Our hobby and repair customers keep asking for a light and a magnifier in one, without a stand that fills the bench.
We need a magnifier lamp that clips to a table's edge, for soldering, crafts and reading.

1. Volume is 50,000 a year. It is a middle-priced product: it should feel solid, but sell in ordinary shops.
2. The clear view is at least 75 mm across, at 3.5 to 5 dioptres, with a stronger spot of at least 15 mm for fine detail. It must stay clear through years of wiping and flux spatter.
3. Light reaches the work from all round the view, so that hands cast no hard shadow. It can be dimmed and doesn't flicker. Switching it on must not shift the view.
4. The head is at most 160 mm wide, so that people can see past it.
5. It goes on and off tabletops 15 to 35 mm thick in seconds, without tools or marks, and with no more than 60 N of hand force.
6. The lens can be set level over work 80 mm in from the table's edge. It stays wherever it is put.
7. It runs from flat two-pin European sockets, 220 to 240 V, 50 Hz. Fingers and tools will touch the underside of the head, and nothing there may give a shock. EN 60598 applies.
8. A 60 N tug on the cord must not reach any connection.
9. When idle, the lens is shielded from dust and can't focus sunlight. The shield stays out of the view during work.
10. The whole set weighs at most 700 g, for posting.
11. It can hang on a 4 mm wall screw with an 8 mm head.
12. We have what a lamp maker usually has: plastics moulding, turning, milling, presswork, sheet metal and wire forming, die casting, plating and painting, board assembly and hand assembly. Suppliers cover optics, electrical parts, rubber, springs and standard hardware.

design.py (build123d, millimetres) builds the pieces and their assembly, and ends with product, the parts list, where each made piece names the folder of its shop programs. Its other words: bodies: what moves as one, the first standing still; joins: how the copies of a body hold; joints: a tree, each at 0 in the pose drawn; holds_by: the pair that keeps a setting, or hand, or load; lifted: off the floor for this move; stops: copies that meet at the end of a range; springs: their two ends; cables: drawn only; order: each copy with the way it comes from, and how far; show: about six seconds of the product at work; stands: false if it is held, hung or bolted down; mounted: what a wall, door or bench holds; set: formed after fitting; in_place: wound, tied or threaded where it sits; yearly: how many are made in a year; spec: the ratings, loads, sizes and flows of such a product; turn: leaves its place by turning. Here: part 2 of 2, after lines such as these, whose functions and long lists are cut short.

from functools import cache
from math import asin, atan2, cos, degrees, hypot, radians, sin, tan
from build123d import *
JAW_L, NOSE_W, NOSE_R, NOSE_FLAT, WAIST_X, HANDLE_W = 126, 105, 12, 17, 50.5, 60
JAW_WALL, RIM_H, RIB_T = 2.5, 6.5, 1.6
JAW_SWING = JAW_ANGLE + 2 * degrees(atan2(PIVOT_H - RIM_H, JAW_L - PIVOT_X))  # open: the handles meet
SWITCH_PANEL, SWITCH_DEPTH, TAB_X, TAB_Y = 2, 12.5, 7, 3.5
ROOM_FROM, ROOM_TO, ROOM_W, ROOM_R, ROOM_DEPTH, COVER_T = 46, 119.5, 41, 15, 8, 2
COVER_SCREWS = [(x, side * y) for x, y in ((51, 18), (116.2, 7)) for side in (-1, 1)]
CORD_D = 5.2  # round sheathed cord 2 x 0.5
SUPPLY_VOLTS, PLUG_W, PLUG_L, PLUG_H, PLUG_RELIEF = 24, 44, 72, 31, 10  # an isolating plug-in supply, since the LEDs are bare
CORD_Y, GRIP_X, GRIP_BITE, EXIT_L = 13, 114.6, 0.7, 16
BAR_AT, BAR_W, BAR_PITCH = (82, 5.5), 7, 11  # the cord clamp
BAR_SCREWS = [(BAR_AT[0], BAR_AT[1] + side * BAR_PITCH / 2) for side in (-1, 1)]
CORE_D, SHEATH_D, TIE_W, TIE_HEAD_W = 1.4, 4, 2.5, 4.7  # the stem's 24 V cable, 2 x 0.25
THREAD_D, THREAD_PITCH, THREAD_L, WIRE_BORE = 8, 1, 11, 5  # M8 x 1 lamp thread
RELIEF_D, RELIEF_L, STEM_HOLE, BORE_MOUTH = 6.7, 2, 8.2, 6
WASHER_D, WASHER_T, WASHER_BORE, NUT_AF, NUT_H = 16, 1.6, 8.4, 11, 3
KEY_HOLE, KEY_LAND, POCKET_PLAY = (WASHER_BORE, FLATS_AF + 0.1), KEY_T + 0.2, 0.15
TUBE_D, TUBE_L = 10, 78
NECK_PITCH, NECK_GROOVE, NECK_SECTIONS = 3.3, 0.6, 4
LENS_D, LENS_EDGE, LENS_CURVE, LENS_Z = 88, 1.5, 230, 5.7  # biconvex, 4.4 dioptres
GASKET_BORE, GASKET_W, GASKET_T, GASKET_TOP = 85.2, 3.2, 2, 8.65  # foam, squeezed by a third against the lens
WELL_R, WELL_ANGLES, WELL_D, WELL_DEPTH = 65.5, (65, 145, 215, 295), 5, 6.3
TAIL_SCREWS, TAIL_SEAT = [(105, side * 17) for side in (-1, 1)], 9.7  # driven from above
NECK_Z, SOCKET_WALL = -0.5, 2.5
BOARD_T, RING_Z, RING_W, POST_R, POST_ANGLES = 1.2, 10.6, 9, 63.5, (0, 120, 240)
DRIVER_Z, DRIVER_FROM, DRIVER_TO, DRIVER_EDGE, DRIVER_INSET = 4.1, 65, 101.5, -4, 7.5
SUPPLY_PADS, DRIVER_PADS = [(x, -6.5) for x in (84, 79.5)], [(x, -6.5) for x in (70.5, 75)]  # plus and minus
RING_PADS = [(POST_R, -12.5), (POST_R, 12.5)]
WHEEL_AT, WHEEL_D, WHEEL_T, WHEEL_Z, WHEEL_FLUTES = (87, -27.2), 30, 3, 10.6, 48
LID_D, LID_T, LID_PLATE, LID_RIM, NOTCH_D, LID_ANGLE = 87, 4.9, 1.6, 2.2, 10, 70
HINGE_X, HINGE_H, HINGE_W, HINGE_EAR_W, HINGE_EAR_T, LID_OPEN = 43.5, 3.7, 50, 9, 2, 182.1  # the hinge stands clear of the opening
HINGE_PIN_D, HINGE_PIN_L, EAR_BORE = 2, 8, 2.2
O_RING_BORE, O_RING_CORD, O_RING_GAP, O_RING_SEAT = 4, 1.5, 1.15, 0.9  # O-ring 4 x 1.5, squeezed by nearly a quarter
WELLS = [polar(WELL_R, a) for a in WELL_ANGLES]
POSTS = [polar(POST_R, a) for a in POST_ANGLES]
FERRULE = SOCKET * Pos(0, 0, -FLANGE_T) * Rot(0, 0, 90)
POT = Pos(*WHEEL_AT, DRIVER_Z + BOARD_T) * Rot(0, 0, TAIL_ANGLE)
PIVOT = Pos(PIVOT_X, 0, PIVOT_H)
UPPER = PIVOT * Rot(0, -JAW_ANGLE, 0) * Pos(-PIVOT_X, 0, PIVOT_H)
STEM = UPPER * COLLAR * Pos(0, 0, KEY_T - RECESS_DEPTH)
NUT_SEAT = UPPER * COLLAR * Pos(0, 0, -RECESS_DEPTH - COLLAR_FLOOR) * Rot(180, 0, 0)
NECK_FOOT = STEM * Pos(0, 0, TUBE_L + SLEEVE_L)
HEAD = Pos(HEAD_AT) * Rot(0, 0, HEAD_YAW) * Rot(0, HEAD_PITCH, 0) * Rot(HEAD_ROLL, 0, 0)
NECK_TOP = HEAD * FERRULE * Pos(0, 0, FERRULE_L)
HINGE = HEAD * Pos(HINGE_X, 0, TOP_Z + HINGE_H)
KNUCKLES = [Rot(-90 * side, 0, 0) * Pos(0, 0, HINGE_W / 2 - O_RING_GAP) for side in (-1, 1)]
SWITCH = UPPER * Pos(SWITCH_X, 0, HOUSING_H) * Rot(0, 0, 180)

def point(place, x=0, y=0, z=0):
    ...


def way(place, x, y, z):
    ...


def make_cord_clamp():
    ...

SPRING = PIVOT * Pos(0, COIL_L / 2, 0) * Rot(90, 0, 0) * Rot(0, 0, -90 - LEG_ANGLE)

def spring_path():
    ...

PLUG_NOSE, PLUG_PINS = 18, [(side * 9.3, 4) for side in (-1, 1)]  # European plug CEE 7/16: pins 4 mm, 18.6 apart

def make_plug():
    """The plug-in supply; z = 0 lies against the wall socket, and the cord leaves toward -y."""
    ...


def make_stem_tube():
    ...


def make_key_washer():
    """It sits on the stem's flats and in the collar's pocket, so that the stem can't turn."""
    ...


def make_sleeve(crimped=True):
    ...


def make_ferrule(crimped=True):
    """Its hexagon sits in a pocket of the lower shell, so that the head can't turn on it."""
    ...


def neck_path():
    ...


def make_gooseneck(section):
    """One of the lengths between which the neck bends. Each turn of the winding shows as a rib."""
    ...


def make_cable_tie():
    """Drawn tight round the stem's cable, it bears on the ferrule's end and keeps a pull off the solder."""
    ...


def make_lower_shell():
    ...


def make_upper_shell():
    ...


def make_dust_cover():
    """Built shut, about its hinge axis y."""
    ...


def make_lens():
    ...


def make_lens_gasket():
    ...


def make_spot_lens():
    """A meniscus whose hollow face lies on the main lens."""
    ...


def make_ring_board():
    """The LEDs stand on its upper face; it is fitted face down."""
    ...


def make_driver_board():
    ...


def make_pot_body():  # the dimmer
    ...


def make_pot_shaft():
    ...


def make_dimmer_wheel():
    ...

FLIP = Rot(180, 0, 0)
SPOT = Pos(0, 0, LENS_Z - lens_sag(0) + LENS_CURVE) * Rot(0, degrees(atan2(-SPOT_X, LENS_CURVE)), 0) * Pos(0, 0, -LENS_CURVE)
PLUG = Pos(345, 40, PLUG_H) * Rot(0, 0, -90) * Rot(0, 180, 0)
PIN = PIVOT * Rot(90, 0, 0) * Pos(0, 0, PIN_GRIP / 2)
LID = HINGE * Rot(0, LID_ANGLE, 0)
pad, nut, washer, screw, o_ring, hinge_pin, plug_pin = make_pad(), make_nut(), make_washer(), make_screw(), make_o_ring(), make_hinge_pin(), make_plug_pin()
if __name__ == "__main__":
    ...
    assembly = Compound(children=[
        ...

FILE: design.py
        *[UPPER * Pos(x, y, -ROOM_DEPTH - COVER_T) * FLIP * screw for x, y in COVER_SCREWS],  # Screw
        UPPER * Pos(*BAR_AT, CORD_D - ROOM_DEPTH) * make_cord_clamp(),  # Cord clamp-1
        *[UPPER * Pos(x, y, CORD_D - ROOM_DEPTH + COVER_T) * screw for x, y in BAR_SCREWS],  # Screw
        PLUG * make_plug(),  # Plug-1
        *[PLUG * Pos(x, y, -PLUG_NOSE) * plug_pin for x, y in PLUG_PINS],  # Plug pin
        STEM * FLIP * make_key_washer(),  # Key washer-1

        STEM * make_stem_tube(),  # Stem tube-1
        NUT_SEAT * washer,  # Washer-1
        NUT_SEAT * Pos(0, 0, WASHER_T) * nut,  # Nut-1
        STEM * Pos(0, 0, TUBE_L) * make_sleeve(),  # Sleeve-1
        Pos(NECK_FOOT.position) * make_gooseneck(0),  # Gooseneck foot-1
        Pos(NECK_FOOT.position) * make_gooseneck(1),  # Gooseneck lower bend-1
        Pos(NECK_FOOT.position) * make_gooseneck(2),  # Gooseneck upper bend-1
        Pos(NECK_FOOT.position) * make_gooseneck(3),  # Gooseneck top-1
        HEAD * FERRULE * make_ferrule(),  # Ferrule-1
        HEAD * FERRULE * FLIP * Pos(0, 0, SOCKET_WALL) * washer,  # Washer-2
        HEAD * FERRULE * FLIP * Pos(0, 0, SOCKET_WALL + WASHER_T) * nut,  # Nut-2
        HEAD * FERRULE * Pos(0, 0, -THREAD_L - TIE_HEAD_W / 2) * make_cable_tie(),  # Cable tie-1
        HEAD * make_lower_shell(),  # Lower shell-1
        HEAD * Pos(0, 0, LENS_Z) * make_lens(),  # Lens-1
        HEAD * Pos(0, 0, GASKET_TOP - GASKET_T) * make_lens_gasket(),  # Lens gasket-1
        HEAD * SPOT * make_spot_lens(),  # Spot lens-1
        HEAD * Pos(0, 0, RING_Z + BOARD_T) * FLIP * make_ring_board(),  # Ring board-1
        *[HEAD * Pos(x, y, RING_Z + BOARD_T) * screw for x, y in POSTS],  # Screw
        HEAD * make_upper_shell(),  # Upper shell-1
        HEAD * Pos(0, 0, DRIVER_Z) * make_driver_board(),  # Driver board-1
        HEAD * POT * make_pot_body(),  # Potentiometer body-1
        HEAD * POT * make_pot_shaft(),  # Potentiometer shaft-1
        HEAD * POT * Pos(0, 0, WHEEL_Z - DRIVER_Z - BOARD_T) * make_dimmer_wheel(),  # Dimmer wheel-1
        *[HEAD * Pos(x, y, WELL_DEPTH) * FLIP * screw for x, y in WELLS],  # Screw
        *[HEAD * Pos(x, y, TAIL_SEAT) * screw for x, y in TAIL_SCREWS],  # Screw
        LID * make_dust_cover(),  # Dust cover-1
        *[LID * knuckle * Pos(0, 0, O_RING_GAP / 2) * o_ring for knuckle in KNUCKLES],  # O-ring
        *[LID * knuckle * Pos(0, 0, O_RING_GAP + HINGE_EAR_T - HINGE_PIN_L) * hinge_pin for knuckle in KNUCKLES],  # Hinge pin
    ])


def run(body, place, *stations):
    """Stations of a cable: a point and a direction, both given in the frame place."""
    return [[body, point(place, *at), way(place, *along)] for at, along in stations]


def stem_cable():
    """The sheathed two-core cable through tube, neck and ferrule; the bow at its foot is the slack that the neck takes up."""
    path = neck_path()
    neck = [[body, tuple(path @ t), tuple(path % t)] for k, body in enumerate(NECK_BODIES) for t in ((k + f) / NECK_SECTIONS for f in (0.1, 0.9))]
    foot = run("frame", UPPER, (SHEATH_FOOT, (1, 0, 0))) + run("frame", STEM, ((0, 0, -THREAD_L), ABOVE))
    return foot + neck + run("head", HEAD * FERRULE, ((0, 0, -THREAD_L), BELOW)) + run("head", HEAD, (SHEATH_TOP, (-1, 0, 0)))


def cores(side, colour, pad):
    """One pole of the supply: from the cord to the switch, on to the stem cable, and from that to the driver board."""
    tab_z, aside = -SWITCH_DEPTH - 4.5, Vector(0, side * CORE_D / 2)
    ways = [
        run("frame", UPPER, (Vector(CORD_END) - aside, (-1, 0, 0))) + run("frame", SWITCH, ((0, side * TAB_Y, tab_z), (1, 0, 0))),
        run("frame", SWITCH, ((TAB_X, side * TAB_Y, tab_z), (1, 1, 0)), ((TAB_X - 3, 10 + side, tab_z - 1), (-1, 0, 0))) + run("frame", UPPER, (Vector(SHEATH_FOOT) - aside, (1, 0, 0))),
        run("head", HEAD, (Vector(SHEATH_TOP) + aside, (-1, 0, 0)), ((*pad, DRIVER_Z), ABOVE)),
    ]
    return [{"d": CORE_D, "finish": colour, "through": through} for through in ways]


def led_wire(colour, start, end):
    """From the driver board, under the roof, to the ring board's back."""
    across = Vector(end) - Vector(start)
    top = Vector(*end, RING_Z + BOARD_T + 1) - across.normalized() * 4
    return {"d": 1.2, "finish": colour, "through": run("head", HEAD, ((*start, DRIVER_Z + BOARD_T), ABOVE), (top, across), ((*end, RING_Z + BOARD_T), BELOW))}


def thread(male, start, end):
    return [{"male": male, "d": THREAD_D, "pitch": THREAD_PITCH, "from": [0, 0, start], "to": [0, 0, end]}]


def screws(first, last):
    return [f"Screw-{n}" for n in range(first, last + 1)]


def fit(copies, place, along, travel):
    return {"put": copies, "from": way(place, *along), "travel": travel}


CORD_Z = -(JAW_WALL + ROOM_DEPTH) / 2

CORD_END, SHEATH_FOOT, SHEATH_TOP = (BAR_AT[0] - BAR_W, BAR_AT[1], CORD_Z), (78, -9, -4.5), (92, 0, NECK_Z)
ROCKER, POTENTIOMETER = "snap-in mains rocker switch 21 x 15, 2-pole, 6 A 250 V", "low PCB potentiometer 9 mm, 10k linear, 4 mm D shaft"
SUPPLY = "plug-in power supply 100-240 V to 24 V, 0.5 A, isolated, with 1.5 m of round cord 2 x 0.5 mm2 and bare ends"
NECK = ["Gooseneck foot-1", "Gooseneck lower bend-1", "Gooseneck upper bend-1", "Gooseneck top-1"]

NECK_BODIES = ["frame", "lower neck", "upper neck", "head"]
# From the bend that it is set to, each third of the neck goes on to its tightest radius of 60 mm: 63 degrees from straight
NECK_RANGES = ([-72, 48], [-82, 42]), ([-19, 107], [-50, 40]), ([-27, 91], [-75, 33])
LENS_LEVEL = {"neck1.tilt": -35, "neck1.lean": 10, "neck2.tilt": -5, "neck2.lean": -25, "neck3.tilt": 10, "neck3.lean": -10}  # bent down over the work
ABOVE, BELOW, WORLD = (0, 0, 1), (0, 0, -1), Location()

product = {
    "name": "Clip-on LED magnifier lamp",
    "yearly": 50000,
    "pieces": {
        "Lower jaw": {"folder": "lower_jaw", "material": "ABS V0", "finish": "#2e2e33 plastic"},
        "Upper jaw": {"folder": "upper_jaw", "material": "ABS V0", "finish": "#2e2e33 plastic"},
        "Wiring cover": {"folder": "wiring_cover", "material": "ABS V0", "finish": "#2e2e33 plastic"},
        "Cord clamp": {"folder": "cord_clamp", "material": "ABS V0", "finish": "#2e2e33 plastic"},
        "Pad": {"folder": "pad", "material": "rubber EPDM", "finish": "black rubber"},
        "Pivot pin": {"folder": "pivot_pin", "material": "cold-heading steel C10C", "finish": "blackened steel"},
        "Spring arbor": {"folder": "spring_arbor", "material": "acetal (POM)", "finish": "black plastic"},
        "Clamp spring": {"folder": "clamp_spring", "material": "spring steel", "finish": "blackened steel"},
        "Stem tube": {"folder": "stem_tube", "material": "structural steel S355", "finish": "chrome", "threads": thread(True, -KEY_LAND - RELIEF_L, -THREAD_L)},
        "Key washer": {"folder": "key_washer", "material": "structural steel S355", "finish": "blackened steel"},
        "Sleeve": {"folder": "sleeve", "material": "structural steel S355", "finish": "chrome", "set": True},
        "Ferrule": {"folder": "ferrule", "material": "structural steel S355", "finish": "chrome", "set": True, "threads": thread(True, -RELIEF_L, -THREAD_L)},
        "Lower shell": {"folder": "lower_shell", "material": "ABS V0", "finish": "white plastic"},
        "Upper shell": {"folder": "upper_shell", "material": "ABS V0", "finish": "black plastic"},
        "Dust cover": {"folder": "dust_cover", "material": "ABS", "finish": "black plastic"},
        "Lens gasket": {"folder": "lens_gasket", "material": "foam", "finish": "black rubber"},
        "Dimmer wheel": {"folder": "dimmer_wheel", "material": "ABS V0", "finish": "black plastic"},
        "Ring board": {"folder": "ring_board", "material": "FR4", "finish": "white plastic"},
        "Driver board": {"folder": "driver_board", "material": "FR4", "finish": "green plastic"},
        # One wound arm that bends all along, drawn as four stiff lengths on three ball joints
        **{name[:-2]: {"bought": "friction gooseneck 11 mm, cut to 220 with plain ends, holding torque 0.9 N m even when worn", "material": "steel", "finish": "chrome", "grams": 23} for name in NECK},
        "Lens": {"bought": "magnifier lens 88 mm, biconvex, f 225 mm, edge 1.5 mm, glass", "material": "glass", "finish": "clear glass", "grams": 88},
        "Spot lens": {"bought": "meniscus lens 20 mm, f 100 mm, glass", "material": "glass", "finish": "clear glass", "grams": 1},
        "Switch body": {"bought": ROCKER, "material": "pa66", "finish": "black plastic", "grams": 2.8},
        "Switch rocker": {"bought": ROCKER, "material": "pa66", "finish": "black plastic", "grams": 0.9},
        "Potentiometer body": {"bought": POTENTIOMETER, "material": "pa66", "finish": "black plastic", "grams": 1},
        "Potentiometer shaft": {"bought": POTENTIOMETER, "material": "pa66", "finish": "white plastic", "grams": 0.2},
        "Plug": {"bought": SUPPLY, "material": "PC", "finish": "black plastic", "grams": 65},  # the cord is drawn short
        "Plug pin": {"bought": SUPPLY, "material": "brass", "finish": "nickel", "grams": 1.2},
        "Hinge pin": {"bought": "knurled hinge pin for plastics 2 x 8, steel, straight knurl 2.12 on half its length", "material": "mild steel", "finish": "blackened steel", "grams": 0.2},
        "O-ring": {"bought": "ORING 4x1.5"},
        "E-clip": {"bought": "DIN6799 3.2", "finish": "blackened steel"},
        "Cable tie": {"bought": "nylon cable tie 2.5 wide, 80 N, closed round 4 mm", "material": "pa66", "finish": "natural white nylon", "grams": 0.3},
        "Washer": {"bought": "ISO7089 M8"},
        # The nuts are also locked on their studs with a thread adhesive that is safe on ABS
        "Nut": {"bought": "lamp nut M8x1, hexagon 11, 3 thick, zinc plated steel", "material": "steel", "finish": "zinc steel", "grams": 1.3, "threads": thread(False, 0, NUT_H)},
        "Screw": {"bought": "TAPPING 2.2x6.5"},
    },
    "bodies": {
        "frame": ["Upper jaw-1"],
        "lower jaw": ["Lower jaw-1", "Pad-1"],
        "rocker": ["Switch rocker-1"],
        "lower neck": [NECK[1]],
        "upper neck": [NECK[2]],
        "head": [NECK[3], "Ferrule-1", "Washer-2", "Nut-2", "Cable tie-1", "Lower shell-1", "Upper shell-1", "Lens-1", "Lens gasket-1", "Spot lens-1",
                 "Ring board-1", "Driver board-1", "Potentiometer body-1", *screws(7, 15)],
        "wheel": ["Potentiometer shaft-1", "Dimmer wheel-1"],
        "cover": ["Dust cover-1", "O-ring-1", "O-ring-2", "Hinge pin-1", "Hinge pin-2"],
    },
    "joins": [
        ["Pad-1", "Lower jaw-1", "glue"],
        ["Pad-2", "Upper jaw-1", "glue"],
        ["E-clip-1", "Pivot pin-1", "snap"],
        ["Switch body-1", "Upper jaw-1", "snap"],
        ["Sleeve-1", "Stem tube-1", "braze"],  # with copper, before both are chromed as one
        [NECK[0], "Sleeve-1", "crimp"],
        [NECK[3], "Ferrule-1", "crimp"],
        ["Lens gasket-1", "Upper shell-1", "glue"],
        ["Spot lens-1", "Lens-1", "glue"],
        ["Potentiometer body-1", "Driver board-1", "solder"],
        ["Hinge pin-1", "Dust cover-1", "press"],
        ["Hinge pin-2", "Dust cover-1", "press"],
    ],
    "joints": [
        {"name": "clamp", "type": "hinge", "on": "frame", "moves": "lower jaw", "at": point(PIVOT), "axis": [0, -1, 0], "range": [0, JAW_SWING], "lifted": True},
        {"name": "switch", "type": "hinge", "on": "frame", "moves": "rocker", "at": point(SWITCH, z=1), "axis": way(SWITCH, 0, 1, 0), "range": [0, 20], "holds_by": ["Switch rocker-1", "Switch body-1"]},
        *[{"name": f"neck{k}", "type": "ball", "on": NECK_BODIES[k - 1], "moves": NECK_BODIES[k], "at": tuple(neck_path() @ (k / NECK_SECTIONS)), "axis": tuple(neck_path() % (k / NECK_SECTIONS)),
           "range": {"tilt": tilt, "lean": lean, "turn": [-30, 30]}, "holds_by": NECK[k - 1:k + 1]} for k, (tilt, lean) in enumerate(NECK_RANGES, 1)],
        {"name": "dimmer", "type": "hinge", "on": "head", "moves": "wheel", "at": point(HEAD * POT), "axis": way(HEAD, 0, 0, 1), "range": [0, 270], "holds_by": ["Potentiometer shaft-1", "Potentiometer body-1"]},
        {"name": "cover", "type": "hinge", "on": "head", "moves": "cover", "at": point(HINGE), "axis": way(HINGE, 0, 1, 0), "range": [-LID_ANGLE, LID_OPEN - LID_ANGLE], "holds_by": ["O-ring-1", "Upper shell-1"]},
    ],
    "stops": [
        {"joint": "clamp", "at": 0, "between": ["Lower jaw-1", "Upper jaw-1"]},
        {"joint": "clamp", "at": JAW_SWING, "between": ["Lower jaw-1", "Upper jaw-1"]},
        {"joint": "cover", "at": -LID_ANGLE, "between": ["Dust cover-1", "Upper shell-1"]},
        {"joint": "cover", "at": LID_OPEN - LID_ANGLE, "between": ["Dust cover-1", "Upper shell-1"]},
    ],
    "springs": [{"copy": "Clamp spring-1", "from": ["lower jaw", point(SPRING, *spring_path() @ 0)], "to": ["frame", point(SPRING, *spring_path() @ 1)]}],
    "cables": [
        {"d": CORD_D, "finish": "black rubber", "through": run("frame", UPPER, (CORD_END, (1, 0, 0)), *[((x, y, CORD_Z), (1, 0, 0)) for x, y in ((BAR_AT[0] + BAR_W, BAR_AT[1]), (GRIP_X - 8, CORD_Y), (JAW_L - 4, CORD_Y))])
         + run("frame", WORLD, ((134, 25, 73), (0.4, 0.1, 1)), ((170, 28, 111), (1, 0, 0)), ((224, 30, 73), (0.55, 0, -1)), ((264, 36, 24), (1, 0.1, -0.6))) + run("frame", PLUG, ((0, -PLUG_L / 2 - PLUG_RELIEF, PLUG_H / 2), (0, 1, 0)))},
        {"d": SHEATH_D, "finish": "black rubber", "through": stem_cable()},
        *cores(1, "black plastic", SUPPLY_PADS[1]),
        *cores(-1, "red plastic", SUPPLY_PADS[0]),
        *map(led_wire, ("red plastic", "black plastic"), DRIVER_PADS, RING_PADS),
    ],
    "order": [
        {"put": ["Upper jaw-1"]},
        fit(["Key washer-1"], STEM, ABOVE, 20),
        {"group": "stem", "steps": [
            {"put": ["Stem tube-1"]},
            fit(["Sleeve-1"], STEM, ABOVE, 20),
            fit(NECK, STEM, ABOVE, 20),
            fit(["Ferrule-1"], NECK_TOP, BELOW, 20),
        ]},
        fit(["@stem"], STEM, ABOVE, 25),
        {"put": ["Washer-1"], "path": [way(STEM, 0, 0, -7), way(UPPER, 0, 0, -30)]},
        {"put": ["Nut-1"], "path": [way(STEM, 0, 0, -7), way(UPPER, 0, 0, -30)]},
        fit(["Switch body-1", "Switch rocker-1"], UPPER, ABOVE, 30),
        fit(["Plug-1", "Plug pin-1", "Plug pin-2"], WORLD, ABOVE, 20),
        {"group": "cord", "steps": [{"put": ["Wiring cover-1"]}, fit(["Cord clamp-1"], UPPER, ABOVE, 10), fit(screws(5, 6), UPPER, ABOVE, 10)]},
        fit(["@cord"], UPPER, BELOW, 35),
        fit(screws(1, 4), UPPER, BELOW, 20),
        fit(["Pad-2"], UPPER, BELOW, 20),
        {"group": "spring", "steps": [{"put": ["Clamp spring-1"]}, fit(["Spring arbor-1"], WORLD, (0, -1, 0), 60)]},
        fit(["@spring"], UPPER, BELOW, 30),  # a jig keeps it wound until the pin is in
        {"group": "lower jaw", "steps": [{"put": ["Lower jaw-1"]}, fit(["Pad-1"], WORLD, ABOVE, 20)]},
        fit(["@lower jaw"], WORLD, BELOW, 40),
        fit(["Pivot pin-1"], WORLD, (0, -1, 0), 75),
        fit(["E-clip-1"], PIN, (-1, 0, 0), 10),
        fit(["Lower shell-1"], NECK_TOP, BELOW, 15),
        {"put": ["Washer-2"], "path": [way(NECK_TOP, 0, 0, -9), way(HEAD, 0, 0, 30)]},
        {"put": ["Nut-2"], "path": [way(NECK_TOP, 0, 0, -9), way(HEAD, 0, 0, 30)]},
        {"put": ["Cable tie-1"], "in_place": "tied"},
        {"group": "driver", "steps": [
            {"put": ["Driver board-1"]},
            fit(["Potentiometer body-1", "Potentiometer shaft-1"], HEAD, ABOVE, 15),
            fit(["Dimmer wheel-1"], HEAD, ABOVE, 15),
        ]},
        fit(["@driver"], HEAD, ABOVE, 20),
        fit(["Ring board-1"], HEAD, ABOVE, 20),
        fit(screws(7, 9), HEAD, ABOVE, 15),  # all wires are now soldered from above, and the open head is tested
        {"group": "lens", "steps": [{"put": ["Lens-1"]}, fit(["Spot lens-1"], HEAD, BELOW, 10)]},
        fit(["@lens"], HEAD, ABOVE, 25),
        {"group": "cover", "steps": [{"put": ["Dust cover-1"]}, fit(["O-ring-1"], HEAD, (0, -1, 0), 5), fit(["O-ring-2"], HEAD, (0, 1, 0), 5)]},
        {"group": "top", "steps": [
            {"put": ["Upper shell-1"]},
            fit(["Lens gasket-1"], HEAD, BELOW, 10),
            fit(["@cover"], HEAD, ABOVE, 20),
            fit(["Hinge pin-1"], HEAD, (0, -1, 0), 10),
            fit(["Hinge pin-2"], HEAD, (0, 1, 0), 10),
        ]},
        fit(["@top"], HEAD, ABOVE, 30),
        fit(screws(10, 13), HEAD, BELOW, 20),
        fit(screws(14, 15), HEAD, ABOVE, 20),
    ],
    "show": [
        {"move": {"clamp": 40}, "seconds": 0.8},
        {"move": {"clamp": 0}, "seconds": 0.6},
        {"move": {"switch": 20}, "seconds": 0.3},
        {"light": True, "seconds": 0.5},
        {"move": {**LENS_LEVEL, "cover": 40}, "seconds": 1.4},
        {"move": {"dimmer": 200}, "seconds": 0.8},
        {"move": {**dict.fromkeys(LENS_LEVEL, 0), "cover": -LID_ANGLE}, "seconds": 1.4},
    ],
    # In use its clamp holds it to a table's edge; unclamped it stands only with the head over the jaws, and tips at 9 degrees as set
    "stands": False,
    "mounted": ["Upper jaw-1"],  # the table is gripped between both jaws' pads
    "spec": {"volts": SUPPLY_VOLTS, "watts": 2.9, "grams": 600, "loads": [{"joint": "clamp", "newtons": 80}]},
}
